**Kick-off: Type 2 charging inlet for the city car**

Our customer builds a small electric car and needs its charging inlet: the car's half of a Type 2 AC coupling, with a protective cap. Owners plug in daily, outdoors, often in gloves. Volume is 20,000 a year. Aim for EUR 15 each, without the cable.

**Electrical**
- One phase, 250 V AC, 32 A, at most 50 K rise. IEC 62196-2 Type 2 male face, 5,000 matings.
- Clearance 5.5 mm and creepage 6.3 mm at least.
- Earth makes at least 1 mm before power; control makes at least 4 mm after it.

**Fitting the car**
- The panel is vertical, with an 82 mm hole. Four notches, 41 mm wide at top, bottom and sides, reach 49 mm from the centre. Between them, four M6 screws sit on a 100 mm circle, tightened to 2 N m. The body shop seals the joint.
- The recess is 135 mm across. Keep within 40 mm in front of the panel, cap on, and 160 mm behind it.
- Mass: 450 g at most.
- The cable has a 14.5 mm jacket, three 6 mm² cores and two 0.5 mm² cores.
- The customer's lock actuator goes at the top, left or right, depending on the car. It has two screws 31 mm apart and needs a 5 mm bolt hole midway. Some cars have none.
- Show a red and a green status window, each with room for an optional 3 mm lamp.

**Use and abuse**
- Plugging force is 100 N, and may all fall on one pin.
- A 100 N pull on the cable must not reach the contacts. If the cable slips, earth parts last.
- The cap opens with one gloved hand and stays on under a 150 N pull.
- IP54 with the cap on. Rain that enters an open inlet leaves through a hose of 8 mm bore.
- A garage can change contacts and cable with hand tools.

**Design reasoning**

**What the standard and the panel leave open**

The plug face, hole pattern, cable and hose are given. What remains is how the contacts are held, how the cable is anchored, how the cap shuts and how water gets out.

Plugging pushes a pin rearward with 100 N, and the cable pulls rearward with another 100 N. The cap sees 150 N outward. Each panel screw at 2 N m clamps with about 2 / (0.2 × 0.006) = 1.7 kN.

**One body, three lock positions**

A body for each lock position would mean three large moulds. I put the same mount at top, left and right of a single body, and close unused mounts with identical plates on foam pads. This serves the price.

The body is one moulding in PBT-GF30 V0, an insulating, flame-retardant material that can carry live pins. Its flange is 120 mm across and 4 mm thick. The screws get flat seats: a 13.6 mm flange head over a 6.6 mm hole bears on 111 mm², so 1.7 kN gives 15 MPa. Countersunk heads would wedge the plastic apart.

Measured along each notch, mounts and drain reach at most 48 mm from the centre, against 49 mm, and are at most 39 mm wide, against 41 mm, so they pass.

**Contacts that load from behind**

One option is to pot the contacts in the rear cup. Filled to the rim, that takes π × 29² × 22 mm = 58 cm³ of resin, about 87 g. Even without the roughly 20 g retainer, the estimated 400 g becomes 467 g, over the limit, and no garage could change a pin.

So each pin has a collar, trapped between a step in the body and a tube on a screwed-down retainer, with 0.3 mm of end float. The tightest insulation gap is between a power or earth collar and a pilot collar: 13.76 − 4.05 − 2.18 = 7.5 mm. Any growth in a collar's radius comes off this gap, so the power collar stays at 8.1 mm.

Power and earth pins are copper. Their crimp barrels have 14.5 mm² of section. Brass conducts about 28% as well, so a brass barrel would equal only 4 mm² of copper, less than the 6 mm² core. The pilots carry little current and can be brass, which is cheaper. All are silvered for the matings.

The noses are rounded, so the order is set where each pin reaches full diameter: earth 4.4 mm behind the face, proximity 5.2, power 6.4 and control 12.2.

The two unused phase positions get moulded plugs instead of copper pins.

**Keeping a tug off the crimps**

Clamping the cable only in the rubber boot is simple, but its folds would stretch further than the few millimetres of slack in the cores. Instead, the retainer in PA6-GF30 V0 carries a tongue, and a toothed clamp squeezes the 14.5 mm jacket to 13 mm on it, 12.2 mm at the tooth. The pull goes through the tongue to four screws, 25 N each.

The grip sits 48 mm behind the retainer's disc, so that the cores can fan in from the outer pins. The boot then ends 145 mm behind the panel, inside the 160 mm allowed.

The earth core is bowed. Estimated slip before a core comes taut is 2.1 mm for power, 3.6 mm for the pilots and 5.4 mm for earth.

**A cap that fits the recess**

A hinged 90 mm lid, folded flat, would reach 135 mm from the centre in a recess of 67.5 mm radius. Held at a right angle, it stands 90 mm out beside the user's hand. A twist-off cap needs neither space nor spring.

Two lugs pass gaps in the collar and run under its lip in a 75° turn. They squeeze a 4 mm foam ring by a third. A 0.4 mm ridge under the lip drops into a notch in each lug. The hollow grip bar tops out 32.5 mm from the panel.

The lip bridges about 24 mm over each slot. The squeezed foam adds an estimated 50 N to the pull, so each lip carries 100 N. With that spread along it and both ends held, the moment is 100 × 24 / 12 = 200 N mm. With the chamfers taken off, that is 200 / 4.4 mm³ = 45 MPa in the lip, and 200 / 1.8 mm³ = 111 MPa where it joins a 1.5 mm wall.

The cap is PC-ABS V0 in two pieces, welded ultrasonically: in one piece, the skirt would hide the lugs from the mould.

**Getting rain out of seven wells**

The wells lie level in the car and would hold water. Slots through their lower walls lead the centre, pilot and unused wells down to the channel round the pins. The two live wells empty sideways, each by its own slot, so no slot joins them to the earth well. A port at the channel's bottom feeds an elbow with a 4.6 mm bore.

**What 20,000 a year asks of the shapes**

Injection moulding suits all the plastic parts. The body needs four slides for the barrel and two for the bayonet slots, so its side features line up with those pulls. Thick places are cored. The pins are turned from bar, with a cross hole so that plating fluid leaves the crimp bore. The EPDM boot is moulded round a core and stripped off, which its 2 mm wall allows. Foam seals are die cut.

**Bought parts**

Thirteen tapping screws are all 2.9 × 13. O-rings are 6 × 1.5, 3 × 1 and 13 × 1.5. The boot is held by a standard worm-drive clamp with a 12.7 mm band.

**Order of assembly**

1. Bond in the windows; fit elbow and plates.
2. Push in the blind plugs.
3. Crimp the pins to the cores and fit their O-rings. Press the cores sideways into the retainer's slots, slide it up the barrels and clamp the cable.
4. Push this lead in from behind and drive four screws.
5. Draw the boot up the cable and tighten its clamp.
6. Weld the cap, bond in its foam and twist it on.

**Check against the brief**

- Price: not costed. One body for all lock positions, one plate, one screw size, brass pilots and two plugs serve it.
- Type 2 face: to be tested with the gauge.
- 32 A at 50 K and 5,000 matings: to be tested.
- Clearance and creepage: met, 7.3 mm at the closest collars when they are pushed toward each other.
- Contact order: met in size, to be tested under load. With 0.3 mm float against us, earth leads by 1.7 mm and control trails by 5.5 mm. That is without load: if the retainer gives more than 0.7 mm under the plugging force, earth's lead falls below 1 mm, so its give must be measured and the disc stiffened if need be.
- Panel, screws, hose and cable: met in size, with 80 mm across the gussets for the 82 mm hole, M6 holes on a 100 mm circle, an 8 mm barb and a grip for the 14.5 mm jacket. Whether the screws stay tight as the plastic creeps has to be tested. The inlet must be turned about 20° while the boot clamp's worm passes a notch.
- Space: met, with 120 mm across, 32.5 mm in front and 145 mm behind, the cable's bend not counted. No bend fits in the 15 mm left, so the customer must say whether the cable may run past 160 mm.
- Mass: estimated 400 g, to be weighed.
- Lock positions, windows and lamps: met, with screw holes 31 mm apart and a 5 mm bolt hole at each mount, and a 3 mm lamp hole behind each window. Lamp holes stay shut by 0.5 mm knock-outs. At the sides, the actuator's seal must cover the whole 19 × 13 mm pad, because a live well's drain slot opens beside the bolt hole.
- 100 N on one pin: to be tested. Bearing on the retainer is worst at a pilot, 100 N / 3.7 mm² = 27 MPa; the slotted disc's give is unproven.
- 100 N on the cable, and earth parting last: to be tested.
- Cap opened with one gloved hand: to be tested. It takes a 75° turn, at an estimated 2.4 N m.
- 150 N on the cap: to be tested; the lip is the weak spot. Its 111 MPa is close to the roughly 120 MPa at which PBT-GF30 V0 breaks, with notches, twist and summer heat still to come off. The 1.5 mm wall must be made thicker before the test.
- IP54: to be tested. O-rings are squeezed 23 to 25%, falling to 17% on one side of a pin pushed over.
- Drainage: to be tested. The slots narrow to about 2 mm at the pilots and could clog.
- Service: met, with hand tools for the screws, the hose clamp and the crimps. If the inlet has to come out of the panel, its sealant must be renewed.

One more point is open. The cap has no tether and can be lost, and IP54 goes with it. It needs a tether, or the customer's agreement to a loose cap.

Protection against hot contacts is missed, and that I can't accept: a worn or dirty pin can overheat at 32 A and start a fire. Before release, each power pin must get a temperature sensor that lets the charger cut the current, on extra wires with their own sealed way out of the boot, as the given cable has no cores to spare. Four things have to be worked out: where the sensor sits, as the retainer's tube leaves only about 0.3 mm round the crimp barrel; how it is insulated from the live pin and still feels its heat; at what temperature the current is cut, which takes a trial; and how the boot seals round the wires. The model has none of this yet.

design.py (build123d, millimetres) builds the pieces and their assembly, and ends with product, the parts list, where each made piece names the folder of its shop programs. Its other words: bodies: what moves as one, the first standing still; joins: how the copies of a body hold; joints: a tree, each at 0 in the pose drawn; after: joints that move first; holds_by: the pair that keeps a setting, or hand, or load; stops: copies that meet at the end of a range; cables: drawn only; order: each copy with the way it comes from, and how far; show: about six seconds of the product at work; stands: false if it is held, hung or bolted down; mounted: what a wall, door or bench holds; comes_out: pulls right out; along: threaded on before the wire is fixed; bends: pressed aside as the other moves; part_of: the larger machine; yearly: how many are made in a year; spec: the ratings, loads, sizes and flows of such a product; turn: leaves its place by turning; tools: tool points with their payload; harnesses: wires and cables with their ends, holds and runs, cut to length.

FILE: design.py
"""Type 2 vehicle charging inlet, one phase, 32 A. In the housing, z points out of the car from the flange's back, and y toward the flat."""
from math import atan, degrees, radians, sin, tan

from build123d import *


WALL, DRAFT = 2.5, 0.6
FLANGE_D, FLANGE_T = 120, 4
# Flat seats for M6 flange screws, ISO 7380-2, at 2 N m. The panel's hole is 82 round, with four notches 41 wide out to 49
BOLT_CIRCLE, BOLT_D, BOLT_SEAT_D, BOLT_SEAT_L = 100, 6.6, 14, 0.5
COLLAR_R, COLLAR_Z = 42, 19.7
BARREL_R, BARREL_FLAT, BARREL_Z = 35, 28, -28
GUSSET_R, GUSSET_L, GUSSET_LAND, GUSSET_T, BRACE_W = 40, 12, 3, 1.5, 4
SEAM_W = 0.6  # the raised line where two of the mould's slides meet
CUP_R, CUP_Z, CUP_BEAD_Z = 31.5, -50, -45  # the boot's seat

# Plug face, IEC 62196-2 type 2 male
FACE_Z, TOWER_L, TOWER_FACE_D, TOWER_FOOT_D, TOWER_FLAT, TOWER_CORNER = 8, 33.5, 50.7, 51.6, 18.6, 8
DECK_D, DECK_Z, CHANNEL_D, CHANNEL_FLAT = 73, 11, 65.3, 25.4  # the channel narrows to 64.5 at its floor
CHANNEL_LEAD, TOWER_LEAD, WELL_LEAD = 1.2, 1, 0.3
WELL_L, WELL_DRAFT, PIN_SETBACK, EARTH_LEAD, CONTROL_LAG = 29, 0.5, 4, 2, 7
PE, L1, N, L2, L3, PP, CP = (0, 0), (-16, 0), (16, 0), (-8, -13.9), (8, -13.9), (-8, 11.2), (8, 11.2)
# Each contact: pin, well at its floor, O-ring cord and groove, seat in its boss, crimp barrel and its vent, slot for its core
POWER = dict(at=[PE, L1, N, L2, L3], pin=6, well=14.5, cord=1.5, groove=2, seat=8.3, play=0.2, boss=11.8,
             barrel=5.6, barrel_l=11, bore=3.6, bore_l=9, vent=1.5, slot=5)
PILOT = dict(at=[PP, CP], pin=3, well=10, cord=1, groove=1.3, seat=4.5, play=0.15, boss=8,
             barrel=2.3, barrel_l=8, bore=1.1, bore_l=5, vent=0.8, slot=1.7)
PIN_COLLAR_L, PIN_PLAY, PIN_CHAMFER, PIN_ROOT, DRILL_POINT = 6, 0.3, 0.2, 0.2, 118
PIN_NOSE = 0.4  # the nose's radius as a share of the pin's diameter
TOWER_DRAFT = degrees(atan((TOWER_FOOT_D - TOWER_FACE_D) / 2 / TOWER_L))
FLOOR_Z = FACE_Z - TOWER_L
STEP_Z = FACE_Z - WELL_L - WALL
# Places and diameters of the holes that core the tower
CORES = {(0, 14.2): 4.2, (17.2, 11.3): 5.2, (-17.2, 11.3): 5.2, (18.5, -11): 4.2, (-18.5, -11): 4.2, (0, -21.3): 4.4}
FOOT_WALL, PLUG_CORE_D = 2, 3.2

# Lock mounts and blanking plates
MOUNT_ANGLES, MOUNT_R, MOUNT_Z, MOUNT_PITCH, BOSS_D, RIB_T = (0, 90, 180), 42, -14, 31, 7.4, 2
PLATE_L, PLATE_W, PLATE_CORNER = 39, 15, 5.5
PAD_L, PAD_W, PAD_CORNER, LOCK_SEAL_L, LOCK_SEAL_T = 19, 13, 1, 20, 4
FOAM_LEFT = 2 / 3  # of a foam seal's thickness when it is squeezed; seals are drawn at their free size
LOCK_BOLT_D, PAD_WALL = 5, 1.6
SCREW_D, SCREW_L, PILOT_HOLE_D, PILOT_HOLE_L, CLEAR_D = 2.9, 13, 2.6, 11.2, 3.3

# Cap
CAP_R, CAP_BACK_Z, CAP_FRONT_Z = 45, 11.5, 23
GRIP_R, GRIP_END_W, GRIP_WAIST, GRIP_Z, GRIP_ANGLE, GRIP_DRAFT = 36.3, 23.5, 13.5, 32.5, 35, 5
# Bayonet and seal
MOUTH_R, GAP_R, GAP_ARC, LUG_T, LUG_ARC, RAMP_L, RAMP_H, CAP_PLAY = 38.5, 40.5, 70, 3, 30, 10.5, 1.4, 0.25
CAP_SEAL_D, CAP_SEAL_BORE, CAP_SEAL_T, DISH_R, WELD_R, GRIP_CORE_R = 76, 68, 4, 35, 37, 33.8
DETENT_Y, DETENT_W, DETENT_H = 26.5, 2.4, 0.4
RIM_LEAD, MOUTH_LEAD, COLLAR_LEAD = 1.2, 1, 0.5
CAP_PUSH = DETENT_H + CAP_PLAY
CAP_TURN, CAP_LIFT = 90 + (GAP_ARC - LUG_ARC) / 2 - GRIP_ANGLE, 80
LUG_Z = DECK_Z + CAP_SEAL_T * FOAM_LEFT
LIP_Z, WELD_Z = LUG_Z + LUG_T, CAP_FRONT_Z - WALL
STOP_Y = (GAP_R - CAP_PLAY) * sin(radians(GRIP_ANGLE - LUG_ARC / 2))
RIDGE_R, RIDGE_H = 37.6, 0.3  # energy director, which melts into the rim

# Indicator windows, with knock-outs for optional 3 mm lamps
WINDOW_X, WINDOW_Y, WINDOW_R, WINDOW_T, LEDGE = 1, 27.2, 33.8, 1.5, 0.7
LAMP_AT, LAMP_D, KNOCK_OUT_T = (7, 30.2), 3, 0.5

# Drain for a hose of 8 bore; DRAIN_R is the barb's axis, from which the depths count
DRAIN_R, DRAIN_Z, DRAIN_BOSS_D, DRAIN_SEAT_D, DRAIN_MOUTH, DRAIN_FLOOR = 43, -17, 19, 15.3, -5, -8.2
SPIGOT_D, SPIGOT_Z, SPIGOT_PLAY, SUMP_D, HOSE_D, DRAIN_BORE, ELBOW_L = 13, -10, 0.2, 9.8, 8, 4.6, 26
# Weep slots from the wells: two lie over the drain, and one leaves each live well sideways
WEEP_L, WEEP_W, WEEP_X, SIDE_WEEP = 6, 3, 4.8, (-6.1, -15.6)

# Retainer, with the direction of each core's slot
RETAINER_R, RETAINER_Z, RETAINER_T, TUBE_WALL, TUBE_LEAD = 28.7, -39, 3, 1.4, 0.3
POST_R, POST_ANGLES, POST_D = 25.3, (45, 135, 225, 315), 6
ENTRIES = {PE: 90, L1: 180, N: 0, PP: 90, CP: 90}
TUBE_L = STEP_Z - PIN_COLLAR_L - PIN_PLAY - RETAINER_Z

# Cord grip: a ribbed clamp squeezes the jacket onto the retainer's tongue
CABLE_D, CABLE_BITE, JACKET_Z, JACKET_END_L, ANCHOR_Z = 14.5, 0.75, -84, 5.5, -90
ANCHOR_L, ANCHOR_W, ANCHOR_H, ANCHOR_PITCH, TOOTH_H = 28, 8, 12, 21, 0.8
TONGUE_T, KEEL_H = 3, 7.5
ANCHOR_Y = CABLE_BITE - CABLE_D / 2
EARTH_BOW = [(0, -46.5), (9.5, -56), (9.5, -68), (0, -78)]  # y and z along the earth core

# Boot
CUFF_R, LIP_R, LIP_W = 34.2, 36.3, 2
BIG_FOLD_R, BIG_FOLD_Z = 36.8, -43
FOLDS, FOLD_R, FOLD_STEP, FOLD_Z, FOLD_PITCH, FOLD_DEPTH, CREST_W, ROOT_W = 5, 32.5, 2.7, -60.5, 10.6, 4.5, 7.4, 1.5
SLEEVE_R, SLEEVE_Z, TAIL_R, TAIL_Z = 16.3, -126.5, 13.5, -145
BOOT_WALL, BOOT_GRIP, NECK_D, NECK_L = 2, 0.2, 13, 12
NECK_Z = TAIL_Z + NECK_L - BOOT_WALL

# Worm-drive clamp, SAE J1508 type F
BAND_R, BAND_W, BAND_T, BAND_Z, LAP_ARC = 34, 12.7, 0.6, -36.5, 42
SLOTS, SLOT_PITCH, SLOT_L, SLOT_W, SLOT_SKEW, FIRST_SLOT = 36, 2.5, 6.2, 1.1, -7, -17
CAGE_ANGLE, CAGE_D, CAGE_L, SADDLE_L, SADDLE_H = 114, 10, 18, 12, 5
WORM_R, WORM_D, WORM_TIP_D, WORM_HEX, WORM_HEAD_L = 38.6, 7.6, 3.8, 7.9, 4.5

UP = (Align.CENTER, Align.CENTER, Align.MIN)
CUT = Mode.SUBTRACT


def radial(angle, r, z):
    """A seat on the barrel: its z points outward, its y toward the flange."""
    return Rot(0, 0, angle) * Plane.YZ.offset(r).location * Pos(0, z)


MOUNTS = [radial(angle, MOUNT_R, MOUNT_Z) for angle in MOUNT_ANGLES]
MOUNT_SCREWS = [(-MOUNT_PITCH / 2, 0), (MOUNT_PITCH / 2, 0)]
DRAIN, DRAIN_SCREW = radial(270, DRAIN_R, DRAIN_Z), MOUNT_SCREWS[1]
POSTS = [Rot(0, 0, angle) * Pos(POST_R, 0) for angle in POST_ANGLES]
ANCHOR = radial(90, ANCHOR_Y, ANCHOR_Z)
ANCHOR_SCREWS = [(-ANCHOR_PITCH / 2, 0), (ANCHOR_PITCH / 2, 0)]


def outline(corners):
    """A face from corners (u, v), or (u, v, radius) where they are rounded."""
    with BuildSketch() as face:
        with BuildLine():
            Polyline([corner[:2] for corner in corners], close=True)
        make_face()
        for u, v, radius in (corner for corner in corners if len(corner) == 3):
            fillet(face.vertices().sort_by_distance((u, v, 0))[0], radius)
    return face.sketch


def turned(corners, start=0, arc=360, mode=Mode.ADD):
    """Revolves an outline in (r, z) about z."""
    revolve((Rot(0, 0, start) * (Plane.XZ * outline(corners))).faces(), Axis.Z, arc, mode=mode)


def peg(d, small_z, large_z, mode=Mode.ADD, draft=DRAFT):
    """A drafted boss or hole at the current places, d across at its small end."""
    length = abs(large_z - small_z)
    with Locations(Pos(0, 0, small_z) * Rot(180 * (large_z < small_z), 0, 0)):
        Cone(d / 2, d / 2 + lean(length, draft), length, align=UP, mode=mode)


def hole(d, mouth_z, floor_z):
    """A drafted hole at the current places, d across at its mouth."""
    peg(d - 2 * lean(abs(mouth_z - floor_z)), floor_z, mouth_z, CUT)


def lead_in(d, flare, mouth_z, inner_z):
    """Opens the mouth of a hole d across at the current places, by flare a side."""
    with Locations(Pos(0, 0, mouth_z) * Rot(180 * (inner_z < mouth_z), 0, 0)):
        Cone(d / 2 + flare, d / 2 - flare, 2 * abs(inner_z - mouth_z), align=UP, mode=CUT)


def lean(length, draft=DRAFT):
    return length * tan(radians(draft))


def keyed(r, flat, z):
    """The round outline with one flat that keys the connector."""
    with BuildSketch(Plane.XY.offset(z)) as face:
        Circle(r)
        with Locations((0, flat + r)):
            Rectangle(2 * r, 2 * r, mode=CUT)
        fillet(face.vertices().group_by(Axis.Y)[-1], TOWER_CORNER + flat - TOWER_FLAT)
    return face.sketch


def detent(play=0):
    """The ridge under the collar's lip. The seal presses the lug's notch onto it."""
    foot, crest = DETENT_W / 2 + play, DETENT_W / 2 + play - 2 * DETENT_H
    section = outline([(-foot, 0), (-crest, -DETENT_H), (crest, -DETENT_H), (foot, 0), (foot, 1), (-foot, 1)])
    with BuildPart() as ridge:
        extrude(Plane.YZ * Pos(DETENT_Y, LIP_Z) * section, FLANGE_D)
    return ridge.part


def bayonet_slot(past=0):
    """The room under the collar's lip, open toward +x. Its lower end stops the cap when shut."""
    width = GAP_R * sin(radians(90 - GAP_ARC / 2)) - STOP_Y
    with BuildPart() as slot:
        with BuildSketch(Plane.XY.offset(LUG_Z - CAP_PUSH)):
            with Locations((0, STOP_Y)):
                Rectangle(COLLAR_R + past, width, align=Align.MIN)
            Circle(WELD_R, mode=CUT)
        extrude(amount=LUG_T + CAP_PUSH)
        add(detent(), mode=CUT)
    return slot.part


def weeps(angle):
    """The slots that a slide forms through the drain's port (270), up to the pilots' wells, or through a lock pad, to a live well."""
    start, (y, z) = BARREL_R + 1, SIDE_WEEP
    places, end = {270: ([(-WEEP_X, DRAIN_Z), (WEEP_X, DRAIN_Z)], -CP[1]), 0: ([(y, z)], N[0]), 180: ([(-y, z)], N[0])}[angle]
    with BuildPart() as slots:
        with BuildSketch(Plane(radial(angle, start, 0))):
            with Locations(*places):
                SlotOverall(WEEP_L, WEEP_W, rotation=90)
        extrude(amount=end - start, taper=DRAFT)
    return slots.part


def pane(grow=0):
    with BuildSketch() as face:
        with Locations((WINDOW_X - grow, WINDOW_Y - grow)):
            Rectangle(WINDOW_R, WINDOW_R, align=Align.MIN)
        Circle(WINDOW_R + grow, mode=Mode.INTERSECT)
        fillet(face.vertices(), 1.5 + grow)
    return face.sketch


def lock_mount(height):
    """Two ribbed screw bosses, their tops at z = 0 and the barrel's crown height below, and a cored pad, lower by the squeezed seal."""
    root = MOUNT_R - CHANNEL_FLAT
    with BuildPart() as mount:
        with BuildSketch(Plane.XY.offset(-root)):
            with Locations(MOUNT_SCREWS[1]):
                Circle(BOSS_D / 2)
                with Locations((BOSS_D / 2, 0)):
                    Rectangle(RIB_T, 1 - MOUNT_Z, align=(Align.MAX, Align.MIN))
        extrude(amount=root, taper=DRAFT)
        mirror(about=Plane.YZ)
        with BuildSketch(Plane.XY.offset(-root)):
            RectangleRounded(PAD_L, PAD_W, PAD_CORNER)
        extrude(amount=root - LOCK_SEAL_T * FOAM_LEFT, taper=DRAFT)
        with BuildSketch(Plane.XY.rotated((180, 0, 0))):
            Rectangle(PAD_L - 2 * PAD_WALL, PAD_W - 2 * PAD_WALL)
            Circle(LOCK_BOLT_D / 2 + PAD_WALL, mode=CUT)
            Rectangle(LOCK_BOLT_D, PAD_W, mode=CUT)
        extrude(amount=height - 0.2, taper=DRAFT, mode=CUT)
    return mount.part


def make_housing():
    with BuildPart() as housing:
        # Flange, collar, barrel and rear cup
        turned([(0, 0), (FLANGE_D / 2, 0), (FLANGE_D / 2 - lean(FLANGE_T), FLANGE_T, 0.4), (COLLAR_R + lean(COLLAR_Z), FLANGE_T, 0.5),
                (COLLAR_R, COLLAR_Z - COLLAR_LEAD), (COLLAR_R - COLLAR_LEAD, COLLAR_Z), (MOUTH_R + MOUTH_LEAD, COLLAR_Z),
                (MOUTH_R, COLLAR_Z - MOUTH_LEAD), (MOUTH_R - lean(COLLAR_Z - WALL), WALL, 0.5), (0, WALL)])
        extrude(keyed(BARREL_R, BARREL_FLAT, BARREL_Z), -BARREL_Z)
        peg(DECK_D, DECK_Z, WALL)
        turned([(0, FLOOR_Z), (CUP_R, FLOOR_Z), (CUP_R, CUP_BEAD_Z), (CUP_R + 0.8, CUP_BEAD_Z - 1, 1), (CUP_R - 0.3, CUP_Z),
                (CUP_R - WALL + lean(BARREL_Z - CUP_Z), CUP_Z), (CUP_R - WALL, BARREL_Z, 0.5), (0, BARREL_Z)])
        # Seats for the windows
        for side in (1, -1):
            for grow, depth in ((0.1, WINDOW_T), (-LEDGE, DECK_Z - WALL)):
                seat = (Pos(0, 0, DECK_Z) * pane(grow)).face()
                extrude(-seat if side > 0 else seat.rotate(Axis((0, 0, DECK_Z), (0, 1, 0)), 180), depth, taper=DRAFT, mode=CUT)
            with Locations((side * LAMP_AT[0], LAMP_AT[1])):
                hole(LAMP_D, WALL, KNOCK_OUT_T)
        # Bayonet: two gaps in the lip, each leading into a slot
        for angle in (0, 180):
            low = LUG_Z - CAP_PUSH
            turned([(WELD_R, low), (GAP_R, low), (GAP_R + 0.1, COLLAR_Z - COLLAR_LEAD), (GAP_R + COLLAR_LEAD, COLLAR_Z), (WELD_R, COLLAR_Z)],
                   angle + 90 - GAP_ARC / 2, GAP_ARC, CUT)
            add(bayonet_slot(), rotation=(0, 0, angle), mode=CUT)
        # Gussets, seams, lock mounts and drain bosses
        gusset = outline([(BARREL_R - 2, 1), (GUSSET_R, 1), (GUSSET_R, -GUSSET_LAND), (BARREL_R - 0.5, -GUSSET_L), (BARREL_R - 2, -GUSSET_L)])
        for angle in range(45, 360, 90):
            extrude(Rot(0, 0, angle) * (Plane.XZ * gusset), GUSSET_T / 2, both=True)
        with Locations((0, 0, FLOOR_Z)), PolarLocations(BARREL_R, 4, 45):
            Box(SEAM_W, SEAM_W, -FLOOR_Z, align=UP)
        brace = outline([(BARREL_FLAT - 1, FLOOR_Z), (CUP_R - 0.2, FLOOR_Z), (BARREL_FLAT - 1, FLOOR_Z + BRACE_W)])
        extrude(Plane.YZ * brace, BRACE_W / 2, both=True)
        for place, crown in zip(MOUNTS, (BARREL_R, BARREL_FLAT, BARREL_R)):
            add(place * lock_mount(MOUNT_R - crown))
            with Locations(place):
                peg(LOCK_BOLT_D, crown - MOUNT_R - 2 * WALL, 0, CUT)
                with Locations(*MOUNT_SCREWS):
                    hole(PILOT_HOLE_D, 0, min(-PILOT_HOLE_L, crown + 0.5 - MOUNT_R))
        root = CHANNEL_FLAT - DRAIN_R
        with BuildSketch(Plane(DRAIN).offset(root)):
            with Locations((0, 0), DRAIN_SCREW):
                Rectangle(RIB_T, 1 - DRAIN_Z, align=(Align.CENTER, Align.MIN))
        extrude(amount=DRAIN_MOUTH - root, taper=DRAFT)
        with Locations(DRAIN):
            peg(DRAIN_BOSS_D, DRAIN_MOUTH, root)
            peg(DRAIN_SEAT_D, DRAIN_FLOOR, DRAIN_MOUTH, CUT)
            lead_in(DRAIN_SEAT_D, 0.5, DRAIN_MOUTH, DRAIN_FLOOR + POWER["groove"])
            peg(SPIGOT_D + SPIGOT_PLAY, SPIGOT_Z - WALL, DRAIN_FLOOR, CUT)
            with Locations(DRAIN_SCREW):
                peg(BOSS_D, 0, root)
                hole(PILOT_HOLE_D, 0, -PILOT_HOLE_L)
        # Hollow under the tower, and posts for the retainer, tied to the cup
        extrude(keyed(TOWER_FOOT_D / 2 - FOOT_WALL, TOWER_FLAT - FOOT_WALL, BARREL_Z), STEP_Z - BARREL_Z, taper=DRAFT, mode=CUT)
        with Locations(*POSTS):
            peg(POST_D, RETAINER_Z, STEP_Z)
            with Locations((POST_D / 2, 0, RETAINER_Z)):
                Box(WALL, RIB_T, BARREL_Z - RETAINER_Z, align=UP)
            hole(PILOT_HOLE_D, RETAINER_Z, RETAINER_Z + PILOT_HOLE_L)
        # Channel round the tower, which is cored from behind
        with BuildPart(mode=CUT):
            extrude(-keyed(CHANNEL_D / 2, CHANNEL_FLAT, DECK_Z).face(), DECK_Z - FLOOR_Z, taper=DRAFT)
            extrude(-keyed(CHANNEL_D / 2 + CHANNEL_LEAD, CHANNEL_FLAT + CHANNEL_LEAD, DECK_Z).face(), 2 * CHANNEL_LEAD, taper=45)
            with BuildPart(mode=CUT) as tower:
                extrude(keyed(TOWER_FOOT_D / 2, TOWER_FLAT, FLOOR_Z), TOWER_L, taper=TOWER_DRAFT)
                chamfer(tower.edges().group_by(Axis.Z)[-1], TOWER_LEAD)
        for xy, d in CORES.items():
            with Locations(xy):
                hole(d, STEP_Z, FACE_Z - WALL)
        # Wells and stepped pin bores
        for size in (POWER, PILOT):
            with Locations(*size["at"]):
                peg(size["boss"], STEP_Z - PIN_COLLAR_L, STEP_Z)
                peg(size["seat"] - lean(PIN_COLLAR_L), STEP_Z, STEP_Z - PIN_COLLAR_L, CUT)
                lead_in(size["seat"], 0.5, STEP_Z - PIN_COLLAR_L, STEP_Z - PIN_COLLAR_L + 1)
                hole(size["pin"] + size["play"] + lean(WALL), FACE_Z - WELL_L, STEP_Z)
                peg(size["well"], FACE_Z - WELL_L, FACE_Z, CUT, WELL_DRAFT)
                lead_in(size["well"] + 2 * lean(WELL_L, WELL_DRAFT), WELL_LEAD, FACE_Z, FACE_Z - 2 * WELL_LEAD)
        for angle in (0, 180, 270):
            add(weeps(angle), mode=CUT)
        # Panel screws
        with Locations((0, 0, FLANGE_T)), PolarLocations(BOLT_CIRCLE / 2, 4, 45):
            peg(BOLT_D, -FLANGE_T, 0, CUT)
            peg(BOLT_SEAT_D, -BOLT_SEAT_L, 0, CUT)
    return housing.part


def grip(r, inset=0):
    """The waisted outline of the cap's bar."""
    half = GRIP_END_W / 2 - inset
    x = (r ** 2 - half ** 2) ** 0.5
    with BuildSketch(Plane.XY.offset(LUG_Z)) as face:
        with BuildLine():
            for side in (1, -1):
                ThreePointArc((side * x, -side * half), (side * r, 0), (side * x, side * half))
                ThreePointArc((side * x, side * half), (0, side * (GRIP_WAIST / 2 - inset)), (-side * x, side * half))
        make_face()
    return face.sketch


def make_cap():
    r, lug_r = MOUTH_R - CAP_PLAY, GAP_R - CAP_PLAY
    with BuildPart() as cap:
        # Notched lugs: the leading end is ramped, and lies flat on the slot's end when shut
        ramp = Plane.YZ.offset(DISH_R) * outline([(0, LIP_Z), (-RAMP_L, LIP_Z), (-RAMP_L, LIP_Z - RAMP_H)])
        for angle in (0, 180):
            turned([(WELD_R, LUG_Z), (lug_r, LUG_Z), (lug_r, LIP_Z), (WELD_R, LIP_Z)], angle - LUG_ARC / 2, LUG_ARC)
            extrude(Rot(0, 0, angle) * ramp, GAP_R - DISH_R, both=True, mode=CUT)
            with Locations(Rot(0, 0, angle - GRIP_ANGLE) * Pos(MOUTH_R, STOP_Y - WALL / 2, LUG_Z)):
                Box(RAMP_L, WALL, LUG_T, align=UP, mode=CUT)
            add(detent(CAP_PLAY), rotation=(0, 0, angle - GRIP_ANGLE), mode=CUT)
        # Dish, with a step for the rim
        turned([(0, LUG_Z), (r - 0.1, LUG_Z), (r - 0.2, WELD_Z), (RIDGE_R + RIDGE_H, WELD_Z), (RIDGE_R, WELD_Z + RIDGE_H),
                (RIDGE_R - RIDGE_H, WELD_Z), (WELD_R, WELD_Z), (WELD_R, CAP_FRONT_Z), (DISH_R, CAP_FRONT_Z),
                (DISH_R - 0.3, LUG_Z + WALL, 2), (0, LUG_Z + WALL)])
        # Hollow grip bar
        with BuildPart() as bar:
            extrude(grip(GRIP_R), GRIP_Z - LUG_Z, taper=GRIP_DRAFT)
            fillet(bar.edges().filter_by(lambda e: e.center().Z > LIP_Z), 1.2)
        with BuildPart(mode=CUT) as hollow:
            extrude(grip(GRIP_CORE_R, WALL), GRIP_Z - WALL - LUG_Z, taper=GRIP_DRAFT - 1)
            fillet(hollow.edges().filter_by(lambda e: e.center().Z > LIP_Z), 0.8)
    return cap.part


def make_cap_rim():
    with BuildPart() as rim:
        turned([(WELD_R + 0.1, WELD_Z), (CAP_R - WALL - 0.1, WELD_Z, 0.8), (CAP_R - WALL + 0.1, CAP_BACK_Z + RIM_LEAD),
                (CAP_R - WALL + 0.1 + RIM_LEAD, CAP_BACK_Z), (CAP_R, CAP_BACK_Z), (CAP_R - 0.2, CAP_FRONT_Z, 1.2), (WELD_R + 0.1, CAP_FRONT_Z, 0.4)])
    return rim.part


def make_cap_seal():
    with BuildPart() as seal:
        with BuildSketch():
            Circle(CAP_SEAL_D / 2)
            Circle(CAP_SEAL_BORE / 2, mode=CUT)
        extrude(amount=CAP_SEAL_T)
    return seal.part


def make_plate():
    with BuildPart() as plate:
        with BuildSketch():
            RectangleRounded(PLATE_L, PLATE_W, PLATE_CORNER)
        extrude(amount=WALL, taper=DRAFT)
        fillet(plate.edges().group_by(Axis.Z)[-1], 0.3)
        with Locations(*MOUNT_SCREWS):
            peg(CLEAR_D, WALL, 0, CUT)
    return plate.part


def make_lock_seal():
    with BuildPart() as seal:
        with BuildSketch():
            RectangleRounded(LOCK_SEAL_L, PLATE_W, PAD_CORNER)
        extrude(amount=LOCK_SEAL_T)
    return seal.part


def make_window():
    with BuildPart() as window:
        extrude(pane(), WINDOW_T)
    return window.part


def make_elbow():
    r, nose = (DRAIN_SEAT_D - SPIGOT_PLAY) / 2, SPIGOT_D / 2
    step, top = DRAIN_FLOOR + POWER["groove"], HOSE_D / 2 + 1
    with BuildPart() as barb:
        turned([(0, 0), (HOSE_D / 2, 0), (HOSE_D / 2, ELBOW_L - 5), (HOSE_D / 2 + 0.5, ELBOW_L - 4.5), (HOSE_D / 2 - 0.5, ELBOW_L), (0, ELBOW_L)])
    with BuildPart() as elbow:
        turned([(0, SPIGOT_Z), (nose - lean(step - SPIGOT_Z), SPIGOT_Z, 0.4), (nose, step), (r, step), (r + lean(-step), 0), (r, top, 3), (0, top)])
        with BuildSketch():
            SlotCenterPoint(Vector(DRAIN_SCREW) / 2, DRAIN_SCREW, BOSS_D)
        extrude(amount=WALL)
        with Locations(Rot(90, 0, 0)):
            add(barb.part)
            peg(DRAIN_BORE, 0, ELBOW_L, CUT)
        peg(SUMP_D, top - WALL, SPIGOT_Z, CUT)
        with Locations(DRAIN_SCREW):
            peg(CLEAR_D, 0, WALL, CUT)
    return elbow.part


def pin_length(lead=0):
    return FACE_Z - PIN_SETBACK + lead - STEP_Z


def contact(size, lead=0):
    """A pin with a rounded nose, a grooved collar whose front is z = 0, and a vented crimp barrel."""
    r, collar, barrel, c = size["pin"] / 2, (size["seat"] - size["play"]) / 2, size["barrel"] / 2, PIN_CHAMFER
    tip, end, land = pin_length(lead), -PIN_COLLAR_L - size["barrel_l"], (PIN_COLLAR_L - size["groove"]) / 2
    bore, floor = size["bore"] / 2, end + size["bore_l"]
    with BuildPart() as pin:
        turned([(0, tip), (r, tip, PIN_NOSE * size["pin"]), (r, 0, PIN_ROOT), (collar - c, 0), (collar, -c), (collar, -land), (r, -land),
                (r, land - PIN_COLLAR_L), (collar, land - PIN_COLLAR_L), (collar, c - PIN_COLLAR_L), (collar - c, -PIN_COLLAR_L),
                (barrel, -PIN_COLLAR_L, PIN_ROOT), (barrel, end + c), (barrel - c, end), (bore + c, end), (bore, end + c), (bore, floor),
                (0, floor + bore / tan(radians(DRILL_POINT / 2)))])
        with Locations(Plane.XZ * Pos(0, floor - size["vent"])):
            Cylinder(size["vent"] / 2, size["barrel"], align=UP, mode=CUT)
    return pin.part


def make_power_pin():
    return contact(POWER)


def make_earth_pin():
    return contact(POWER, EARTH_LEAD)


def make_proximity_pin():
    return contact(PILOT)


def make_control_pin():
    return contact(PILOT, -CONTROL_LAG)


def make_blind_plug():
    """Stands in for a power pin, with the same O-ring; it ends flush with the well's floor."""
    with BuildPart() as plug:
        peg(POWER["pin"] - lean(PIN_COLLAR_L), WALL, -POWER["groove"])
        peg(POWER["seat"] - POWER["play"], -POWER["groove"], -PIN_COLLAR_L)
        hole(PLUG_CORE_D, -PIN_COLLAR_L, WALL - TUBE_WALL)
    return plug.part


def entries():
    """The slots through which the cores, with their pins crimped on, are pressed into the retainer from the side."""
    with BuildPart() as slots:
        for xy, angle in ENTRIES.items():
            with BuildSketch(Plane.XY.offset(-RETAINER_T)):
                with Locations(Pos(*xy) * Rot(0, 0, angle)):
                    Rectangle(RETAINER_R + 1, (POWER if xy in POWER["at"] else PILOT)["slot"], align=(Align.MIN, Align.CENTER))
            extrude(amount=RETAINER_T + TUBE_L, taper=DRAFT)
    return slots.part


def make_retainer():
    tubes = [(xy, size["barrel"] + 2 * size["play"]) for size in (POWER, PILOT) for xy in size["at"]]
    reach = RETAINER_Z - RETAINER_T - ANCHOR_Z
    with BuildPart() as retainer:
        peg(2 * RETAINER_R, -RETAINER_T, 0)
        for xy, bore in tubes:
            with Locations(xy):
                peg(bore + 2 * TUBE_WALL, TUBE_L, 0)
        # Tongue with a keel; it also keeps the retainer from going in back to front
        with BuildSketch(Plane.XY.offset(-RETAINER_T)):
            with Locations((0, ANCHOR_Y - TONGUE_T / 2)):
                RectangleRounded(ANCHOR_L + 2 * lean(reach), TONGUE_T + 2 * lean(reach), 1)
                Rectangle(WALL, KEEL_H + TONGUE_T / 2, align=(Align.CENTER, Align.MAX))
        extrude(amount=-reach - ANCHOR_W / 2, taper=DRAFT)
        disc = retainer.faces().filter_by(Plane.XY).sort_by(SortBy.AREA)[-2:]
        fillet([edge for face in disc for root in face.inner_wires() for edge in root.edges()], 0.7)
        for xy, bore in tubes:
            with Locations(xy):
                peg(bore, TUBE_L, -RETAINER_T, CUT)
                lead_in(bore, TUBE_LEAD, TUBE_L, TUBE_L - TUBE_LEAD)
        add(entries(), mode=CUT)
        with Locations(*POSTS):
            peg(CLEAR_D, 0, -RETAINER_T, CUT)
        with Locations(Pos(0, 0, -RETAINER_Z) * ANCHOR), Locations(*ANCHOR_SCREWS):
            peg(CLEAR_D, 1, -TONGUE_T - 1, CUT)
    return retainer.part


def arch(grow, width):
    """The cable's way through the clamp, open toward the tongue."""
    with BuildPart() as way:
        with BuildSketch(Plane.XZ):
            SlotCenterPoint((0, 0), (0, -ANCHOR_Y), CABLE_D + 2 * grow)
        extrude(amount=width / 2, both=True)
    return Pos(0, 0, -CABLE_BITE) * way.part


def clamp_block(height):
    with BuildPart() as block:
        with BuildSketch():
            SlotOverall(ANCHOR_L, ANCHOR_W)
        extrude(amount=height, taper=DRAFT)
    return block.part


def make_cable_clamp():
    with BuildPart() as clamp:
        add(clamp_block(ANCHOR_H))
        add(arch(WALL, ANCHOR_L) & clamp_block(2 * ANCHOR_H))
        with Locations((0, (ANCHOR_W + RIB_T) / 2), (0, -(ANCHOR_W + RIB_T) / 2)):
            add(arch(0, ANCHOR_W), mode=CUT)
        add(arch(-TOOTH_H, ANCHOR_W), mode=CUT)
        with Locations(*ANCHOR_SCREWS):
            hole(PILOT_HOLE_D, 0, ANCHOR_H)
    return clamp.part


def bellows():
    """The boot's outside, as a section right across."""
    side = [(CUFF_R, BARREL_Z + 2 * BOOT_WALL), (CUFF_R, BIG_FOLD_Z), (BIG_FOLD_R, BIG_FOLD_Z, 2.2),
            (BIG_FOLD_R, FOLD_Z + FOLD_PITCH - CREST_W / 2, 4)]
    for k in range(FOLDS):
        r, z = FOLD_R - k * FOLD_STEP, FOLD_Z - k * FOLD_PITCH
        side += [(r - FOLD_DEPTH, z + (FOLD_PITCH + ROOT_W) / 2, 0.7), (r - FOLD_DEPTH, z + (FOLD_PITCH - ROOT_W) / 2, 0.7),
                 (r, z + CREST_W / 2, 3.9), (r, z - CREST_W / 2, 3.9)]
    side += [(SLEEVE_R, z - FOLD_PITCH / 2, 0.7), (SLEEVE_R, SLEEVE_Z), (TAIL_R, SLEEVE_Z - 1, 1), (TAIL_R - 0.3, TAIL_Z, 4.5)]
    return outline(side + [(-r, *rest) for r, *rest in reversed(side)])


def make_boot():
    with BuildPart() as boot:
        with BuildSketch(Plane.XZ):
            add(bellows())
            offset(amount=-BOOT_WALL, mode=CUT)
            with Locations((SLEEVE_R, SLEEVE_Z + 1.4)):
                Circle(1.2)
            # Cuff, with a lip that keeps the clamp on
            seat = CUP_R - BOOT_GRIP
            add(outline([(seat, BARREL_Z), (seat, CUP_BEAD_Z), (CUFF_R - 1, CUP_BEAD_Z), (CUFF_R - 1, BARREL_Z - LIP_W),
                         (LIP_R, BARREL_Z - LIP_W, 0.9), (LIP_R, BARREL_Z, 0.9)]))
            # Neck that grips the cable
            with Locations((NECK_D / 2, TAIL_Z)):
                Rectangle(BOOT_WALL, NECK_L, align=Align.MIN)
                Rectangle(BIG_FOLD_R, BARREL_Z - TAIL_Z, align=Align.MIN, mode=Mode.INTERSECT)
        revolve(axis=Axis.Z)
    return boot.part


def make_clamp_band():
    """The slotted band with its lapped tail, and the worm's cage on +x."""
    step, outer = degrees(SLOT_PITCH / BAND_R), BAND_R + BAND_T
    with BuildPart() as slot:
        with BuildSketch(Plane.YZ):
            SlotOverall(SLOT_L, SLOT_W, rotation=90 + SLOT_SKEW)
        extrude(amount=2, both=True)
    with BuildPart() as band:
        for r, arc in ((BAND_R, 360), (outer, LAP_ARC)):
            turned([(r, -BAND_W / 2), (r + BAND_T, -BAND_W / 2), (r + BAND_T, BAND_W / 2), (r, BAND_W / 2)], 0, arc)
        with PolarLocations(BAND_R, SLOTS, FIRST_SLOT, -SLOTS * step):
            add(slot.part, mode=CUT)
        with BuildPart() as cage:
            with Locations(Pos(WORM_R, 0) * Rot(90, 0, 0)):
                Cylinder(CAGE_D / 2, CAGE_L)
            fillet(cage.edges().filter_by(GeomType.CIRCLE), 1.8)
            with BuildSketch(Plane.XZ):
                with Locations((outer, 0)):
                    RectangleRounded(SADDLE_H, BAND_W + 2 * BAND_T, 1)
            extrude(amount=SADDLE_L / 2, both=True)
            Cylinder(BAND_R + BAND_T / 2, 2 * BAND_W, mode=CUT)
        add(make_clamp_screw(), mode=CUT)
    return band.part


def make_clamp_screw():
    end, r, tip = CAGE_L / 2, WORM_D / 2, WORM_TIP_D / 2
    with BuildPart() as screw:
        turned([(0, -end - 4.5), (tip / 2, -end - 4.5), (tip, -end - 2), (tip, 2 - end), (r, 2 - end), (r, end - 2), (tip, end - 2),
                (tip, end), (r, end), (r, end + 2), (0, end + 2)])
        with BuildSketch(screw.faces().sort_by(Axis.Z)[-1]):
            RegularPolygon(WORM_HEX / 2, 6, major_radius=False, rotation=30)
        extrude(amount=WORM_HEAD_L)
        chamfer(screw.edges().group_by(Axis.Z)[-1], 0.5)
        with Locations(screw.faces().sort_by(Axis.Z)[-1].center()):
            Box(CAGE_D, 1.4, 3.6, mode=CUT)
    return Part() + Pos(WORM_R, 0) * Rot(-90, 0, 0) * screw.part


def make_screw():
    with BuildPart() as screw:
        turned([(0, -SCREW_L), (0.3, -SCREW_L), (SCREW_D / 2, 2.3 - SCREW_L), (SCREW_D / 2, 0), (2.75, 0), (2.75, 1.8, 1.6), (0.9, 2.4), (0, 2.4)])
        for plane in (Plane.XZ, Plane.YZ):
            extrude(plane * outline([(-1.7, 2.5), (-0.5, 0.7), (0.5, 0.7), (1.7, 2.5)]), 0.4, both=True, mode=CUT)
    return screw.part


def make_o_ring(bore, cord):
    with BuildPart() as ring:
        Torus((bore + cord) / 2, cord / 2)
    return ring.part


INLET = Plane((0, 0, FLANGE_D / 2), x_dir=(0, 0, 1), z_dir=(1, 0, 0)).location


def at(xy, z):
    return INLET * Pos(*xy, z)


def point(xy, z):
    return list(at(xy, z).position)


if __name__ == "__main__":
    screw, plate, lock_seal, window = make_screw(), make_plate(), make_lock_seal(), make_window()
    power_pin, blind_plug = make_power_pin(), make_blind_plug()
    power_ring, pilot_ring = (make_o_ring(size["pin"], size["cord"]) for size in (POWER, PILOT))
    clamp = at(PE, BAND_Z) * Rot(0, 0, CAGE_ANGLE)
    assembly = Compound(children=[
        INLET * make_housing(),  # Housing-1
        INLET * Rot(0, 0, GRIP_ANGLE) * make_cap(),  # Cap-1
        INLET * make_cap_rim(),  # Cap rim-1
        at(PE, LUG_Z - CAP_SEAL_T) * make_cap_seal(),  # Cap seal-1
        at(PE, DECK_Z - WINDOW_T) * window,  # Red window-1
        at(PE, DECK_Z) * Rot(0, 180, 0) * window,  # Green window-1
        *[INLET * place * plate for place in MOUNTS],  # Blanking plate
        *[INLET * place * Pos(0, 0, -LOCK_SEAL_T) * lock_seal for place in MOUNTS],  # Lock seal
        *[INLET * place * Pos(*xy, WALL) * screw for place in MOUNTS for xy in MOUNT_SCREWS],  # Plate screw
        INLET * DRAIN * make_elbow(),  # Drain elbow-1
        INLET * DRAIN * Pos(0, 0, DRAIN_FLOOR + POWER["groove"] / 2) * make_o_ring(SPIGOT_D, POWER["cord"]),  # Drain O-ring-1
        INLET * DRAIN * Pos(*DRAIN_SCREW, WALL) * screw,  # Drain screw-1
        at(PE, STEP_Z) * make_earth_pin(),  # Earth pin-1
        *[at(xy, STEP_Z) * power_pin for xy in (L1, N)],  # Power pin
        at(PP, STEP_Z) * make_proximity_pin(),  # Proximity pin-1
        at(CP, STEP_Z) * make_control_pin(),  # Control pin-1
        *[at(xy, STEP_Z - PIN_COLLAR_L / 2) * power_ring for xy in (PE, L1, N)],  # Power O-ring
        *[at(xy, STEP_Z - PIN_COLLAR_L / 2) * pilot_ring for xy in (PP, CP)],  # Pilot O-ring
        *[at(xy, STEP_Z) * blind_plug for xy in (L2, L3)],  # Blind plug
        *[at(xy, STEP_Z - POWER["groove"] / 2) * power_ring for xy in (L2, L3)],  # Plug O-ring
        at(PE, RETAINER_Z) * make_retainer(),  # Retainer-1
        *[at(PE, RETAINER_Z - RETAINER_T) * post * Rot(180, 0, 0) * screw for post in POSTS],  # Retainer screw
        INLET * ANCHOR * make_cable_clamp(),  # Cable clamp-1
        *[INLET * ANCHOR * Pos(*xy, -TONGUE_T) * Rot(180, 0, 0) * screw for xy in ANCHOR_SCREWS],  # Cable clamp screw
        INLET * make_boot(),  # Boot-1
        clamp * make_clamp_band(),  # Clamp band-1
        clamp * make_clamp_screw(),  # Clamp screw-1
    ])


def copies(name, count):
    return [f"{name}-{k + 1}" for k in range(count)]


def made(folder, material="PC-ABS V0", finish="black plastic"):
    return {"folder": folder, "material": material, "finish": finish}


FRONT, REAR, BELOW = [1, 0, 0], [-1, 0, 0], [0, 1, 0]
OUTWARD = [[0, 0, 1], [0, -1, 0], [0, 0, -1]]
TAPPING = {"bought": f"TAPPING {SCREW_D}x{SCREW_L}", "material": "stainless steel 304", "finish": "blackened steel"}
CLAMP = {"bought": "worm-drive hose clamp SAE J1508 type F size 40", "material": "stainless steel 304", "finish": "stainless steel"}
CIRCUITS = [  # net, pin, place, size, core, amps, free length
    ("PE", "Earth pin-1", PE, POWER, "6 mm2 green-yellow silicone", 0, 49),
    ("L1", "Power pin-1", L1, POWER, "6 mm2 brown silicone", 32, 47.5),
    ("N", "Power pin-2", N, POWER, "6 mm2 blue silicone", 32, 47.5),
    ("PP", "Proximity pin-1", PP, PILOT, "0.5 mm2 white silicone", 0.02, 51),
    ("CP", "Control pin-1", CP, PILOT, "0.5 mm2 red silicone", 0.02, 51),
]
PINS = [pin for _, pin, *_ in CIRCUITS]
# The channel and each pin's well, with the clear bore of their way to the hose
DRAINED = [((0, 1 - CHANNEL_D / 2), 3)] + [((x, y + size["pin"]), 2) for _, _, (x, y), size, *_ in CIRCUITS]

product = {
    "name": "Type 2 vehicle charging inlet",
    "yearly": 20000,
    "part_of": "electric car",
    "stands": False,
    "mounted": ["Housing-1"],
    "pieces": {
        "Housing": made("housing", "PBT-GF30 V0"),
        "Cap": made("cap"),
        "Cap rim": made("cap_rim"),
        "Cap seal": made("cap_seal", "foam", "black foam"),  # closed-cell EPDM, self-adhesive
        "Red window": made("window", "PC V0", "red plastic"),  # tinted and translucent
        "Green window": made("window", "PC V0", "green plastic"),  # tinted and translucent
        "Blanking plate": made("plate"),
        "Lock seal": made("lock_seal", "foam", "black foam"),  # closed-cell EPDM, self-adhesive
        "Drain elbow": made("elbow"),
        "Earth pin": made("earth_pin", "copper", "silver"),  # tellurium copper
        "Power pin": made("power_pin", "copper", "silver"),  # tellurium copper
        "Proximity pin": made("proximity_pin", "brass C260", "silver"),
        "Control pin": made("control_pin", "brass C260", "silver"),
        "Blind plug": made("blind_plug"),
        "Retainer": made("retainer", "PA6-GF30 V0"),
        "Cable clamp": made("cable_clamp", "PA6-GF30 V0"),
        "Boot": made("boot", "rubber EPDM", "black rubber"),
        "Plate screw": TAPPING,
        "Drain screw": TAPPING,
        "Retainer screw": TAPPING,
        "Cable clamp screw": TAPPING,
        "Drain O-ring": {"bought": "ORING 13x1.5", "material": "rubber EPDM"},
        "Power O-ring": {"bought": "ORING 6x1.5", "material": "rubber EPDM"},
        "Pilot O-ring": {"bought": "ORING 3x1", "material": "rubber EPDM"},
        "Plug O-ring": {"bought": "ORING 6x1.5", "material": "rubber EPDM"},
        "Clamp band": CLAMP,
        "Clamp screw": CLAMP,
    },
    "bodies": {"inlet": ["Housing-1"], "cap": ["Cap-1", "Cap rim-1", "Cap seal-1"]},
    "joins": [
        ["Cap rim-1", "Cap-1", "weld"],  # ultrasonic
        ["Cap seal-1", "Cap-1", "glue"],
        ["Red window-1", "Housing-1", "glue"],
        ["Green window-1", "Housing-1", "glue"],
        *[[seal, plate, "glue"] for seal, plate in zip(copies("Lock seal", 3), copies("Blanking plate", 3))],
        ["Clamp band-1", "Boot-1", "clamp"],
        ["Boot-1", "Housing-1", "clamp"],
    ],
    # The cap gives inward over the detents as it turns
    "joints": [{"name": "cap", "type": "turn-slide", "on": "inlet", "moves": "cap", "at": point(PE, LIP_Z), "axis": FRONT,
                "range": {"turn": [0, CAP_TURN], "slide": [-CAP_PUSH, CAP_LIFT]}, "after": {"cap.turn": CAP_TURN, "cap.slide": -DETENT_H},
                "comes_out": True, "holds_by": ["Cap-1", "Housing-1"]}],
    "stops": [{"joint": joint, "at": end, "between": ["Cap-1", "Housing-1"]}
              for joint, end in (("cap.turn", 0), ("cap.turn", CAP_TURN), ("cap.slide", -CAP_PUSH))],
    "bends": [["Cap seal-1", "Housing-1"]],  # the foam gives further while the lugs ride over the detents
    "order": [
        {"put": ["Housing-1"]},
        {"put": ["Red window-1", "Green window-1"], "from": FRONT, "travel": 20},
        {"group": "drain", "steps": [{"put": ["Drain elbow-1"]}, {"put": ["Drain O-ring-1"], "from": OUTWARD[1], "travel": 10}]},
        {"put": ["@drain"], "from": BELOW, "travel": 30},
        {"put": ["Drain screw-1"], "from": BELOW, "travel": 30},
        *[step for k, way in enumerate(OUTWARD, 1) for step in (
            {"group": f"plate {k}", "steps": [{"put": [f"Lock seal-{k}"]}, {"put": [f"Blanking plate-{k}"], "from": way, "travel": 10}]},
            {"put": [f"@plate {k}"], "from": way, "travel": 30},
            {"put": [f"Plate screw-{2 * k - 1}", f"Plate screw-{2 * k}"], "from": way, "travel": 30})],
        *[step for k in (1, 2) for step in (
            {"group": f"plug {k}", "steps": [{"put": [f"Blind plug-{k}"]}, {"put": [f"Plug O-ring-{k}"], "from": FRONT, "travel": 10}]},
            {"put": [f"@plug {k}"], "from": REAR, "travel": 60})],
        # The pins are crimped on in the open; the retainer takes the cores through its slots and slides up over the barrels
        {"group": "lead", "steps": [{"put": PINS},
                                    {"put": copies("Power O-ring", 3) + copies("Pilot O-ring", 2), "from": FRONT, "travel": 35},
                                    {"put": ["Retainer-1"], "from": REAR, "travel": 15},
                                    {"put": ["Cable clamp-1"], "from": OUTWARD[1], "travel": 40},
                                    {"put": copies("Cable clamp screw", 2), "from": BELOW, "travel": 40}]},
        {"put": ["@lead"], "from": REAR, "travel": 60},
        {"put": copies("Retainer screw", len(POSTS)), "from": REAR, "travel": 70},
        # The clamp goes on slack and is tightened once the boot is seated
        {"group": "boot", "steps": [{"put": ["Clamp band-1", "Clamp screw-1"]}, {"put": ["Boot-1"], "from": REAR, "travel": 20}]},
        {"put": ["@boot"], "from": REAR, "travel": 70},
        {"group": "cap", "steps": [{"put": ["Cap-1"]}, {"put": ["Cap rim-1"], "from": FRONT, "travel": 25},
                                   {"put": ["Cap seal-1"], "from": REAR, "travel": 15}]},
        {"put": ["@cap"], "turn": {"at": point(PE, LIP_Z), "axis": FRONT, "angle": CAP_TURN}, "from": FRONT, "travel": 20},
    ],
    "harnesses": [{  # it goes on from the boot's mouth to the charger, clipped to the car's body
        "name": "Charging lead", "after": "Control pin-1",
        "ends": {
            **{net: {"on": pin, "drawn": pin, "by": "ferrule", "at": point(xy, STEP_Z - PIN_COLLAR_L - size["barrel_l"]), "out": REAR}
               for net, pin, xy, size, *_ in CIRCUITS},
            "jacket": {"by": "strip", "at": point(PE, JACKET_Z), "along": REAR},
            "car": {"by": "open", "at": point(PE, TAIL_Z), "out": FRONT},
        },
        "holds": {"grip": {"by": "Cable clamp-1", "at": point(PE, ANCHOR_Z), "along": REAR, "after": "Cable clamp screw-2"},
                  "neck": {"by": "Boot-1", "at": point(PE, NECK_Z), "along": REAR, "after": "@boot"}},
        "runs": [{"via": ["PE", CIRCUITS[0][-1], *[point((0, y), z) for y, z in EARTH_BOW], "jacket"], "dressed": True},  # bowed, to let go last
                 *[[net, length, "jacket"] for net, *_, length in CIRCUITS[1:]],
                 ["jacket", JACKET_END_L, "grip", ANCHOR_Z - NECK_Z, "neck", NECK_Z - TAIL_Z, "car"]],
        "wires": [[net, f"{net}.1", f"jacket.{net}", wire, amps] for net, _, _, _, wire, amps, _ in CIRCUITS],
        "cables": [{"kind": "3x6 + 2x0.5 black silicone cable", "d": CABLE_D, "from": "jacket", "to": "car",
                    "cores": [[net, net, net, wire, amps] for net, _, _, _, wire, amps, _ in CIRCUITS]}],
    }],
    "show": [
        {"move": {"cap.slide": -DETENT_H}, "seconds": 0.2},
        {"move": {"cap.turn": CAP_TURN}, "seconds": 1.1},
        {"move": {"cap.slide": CAP_LIFT}, "seconds": 1.8},
        {"move": {"cap.slide": -DETENT_H}, "seconds": 1.7},
        {"move": {"cap.turn": 0}, "seconds": 1},
        {"move": {"cap.slide": 0}, "seconds": 0.2},
    ],
    "spec": {
        "mates": [["Housing-1", "type 2 male"], ["Housing-1", "PCD 100"]],
        "swap": {"pull": FRONT, "grip": "Housing-1", "release": "four M6 panel screws", "live": False, "tools": True},
        "volts": 250, "amps": 32, "hz": 50, "ka": 6, "watts_lost": 1, "ip": 54, "size": [180, 120, 120], "grams": 400,
        "loads": [{"on": "Earth pin-1", "newtons": 100, "way": REAR, "at": point(PE, STEP_Z + pin_length(EARTH_LEAD))},
                  {"on": "Cable clamp-1", "newtons": 100, "way": REAR, "at": point(PE, ANCHOR_Z)},
                  {"on": "Cap-1", "newtons": 150, "way": FRONT, "at": point(PE, GRIP_Z)}],
        "flows": [{"of": "water", "bar": 0, "in": point(xy, DRAIN_Z), "bore": bore, "out": point((0, -DRAIN_R), DRAIN_Z - ELBOW_L + 1)}
                  for xy, bore in DRAINED],
    },
}
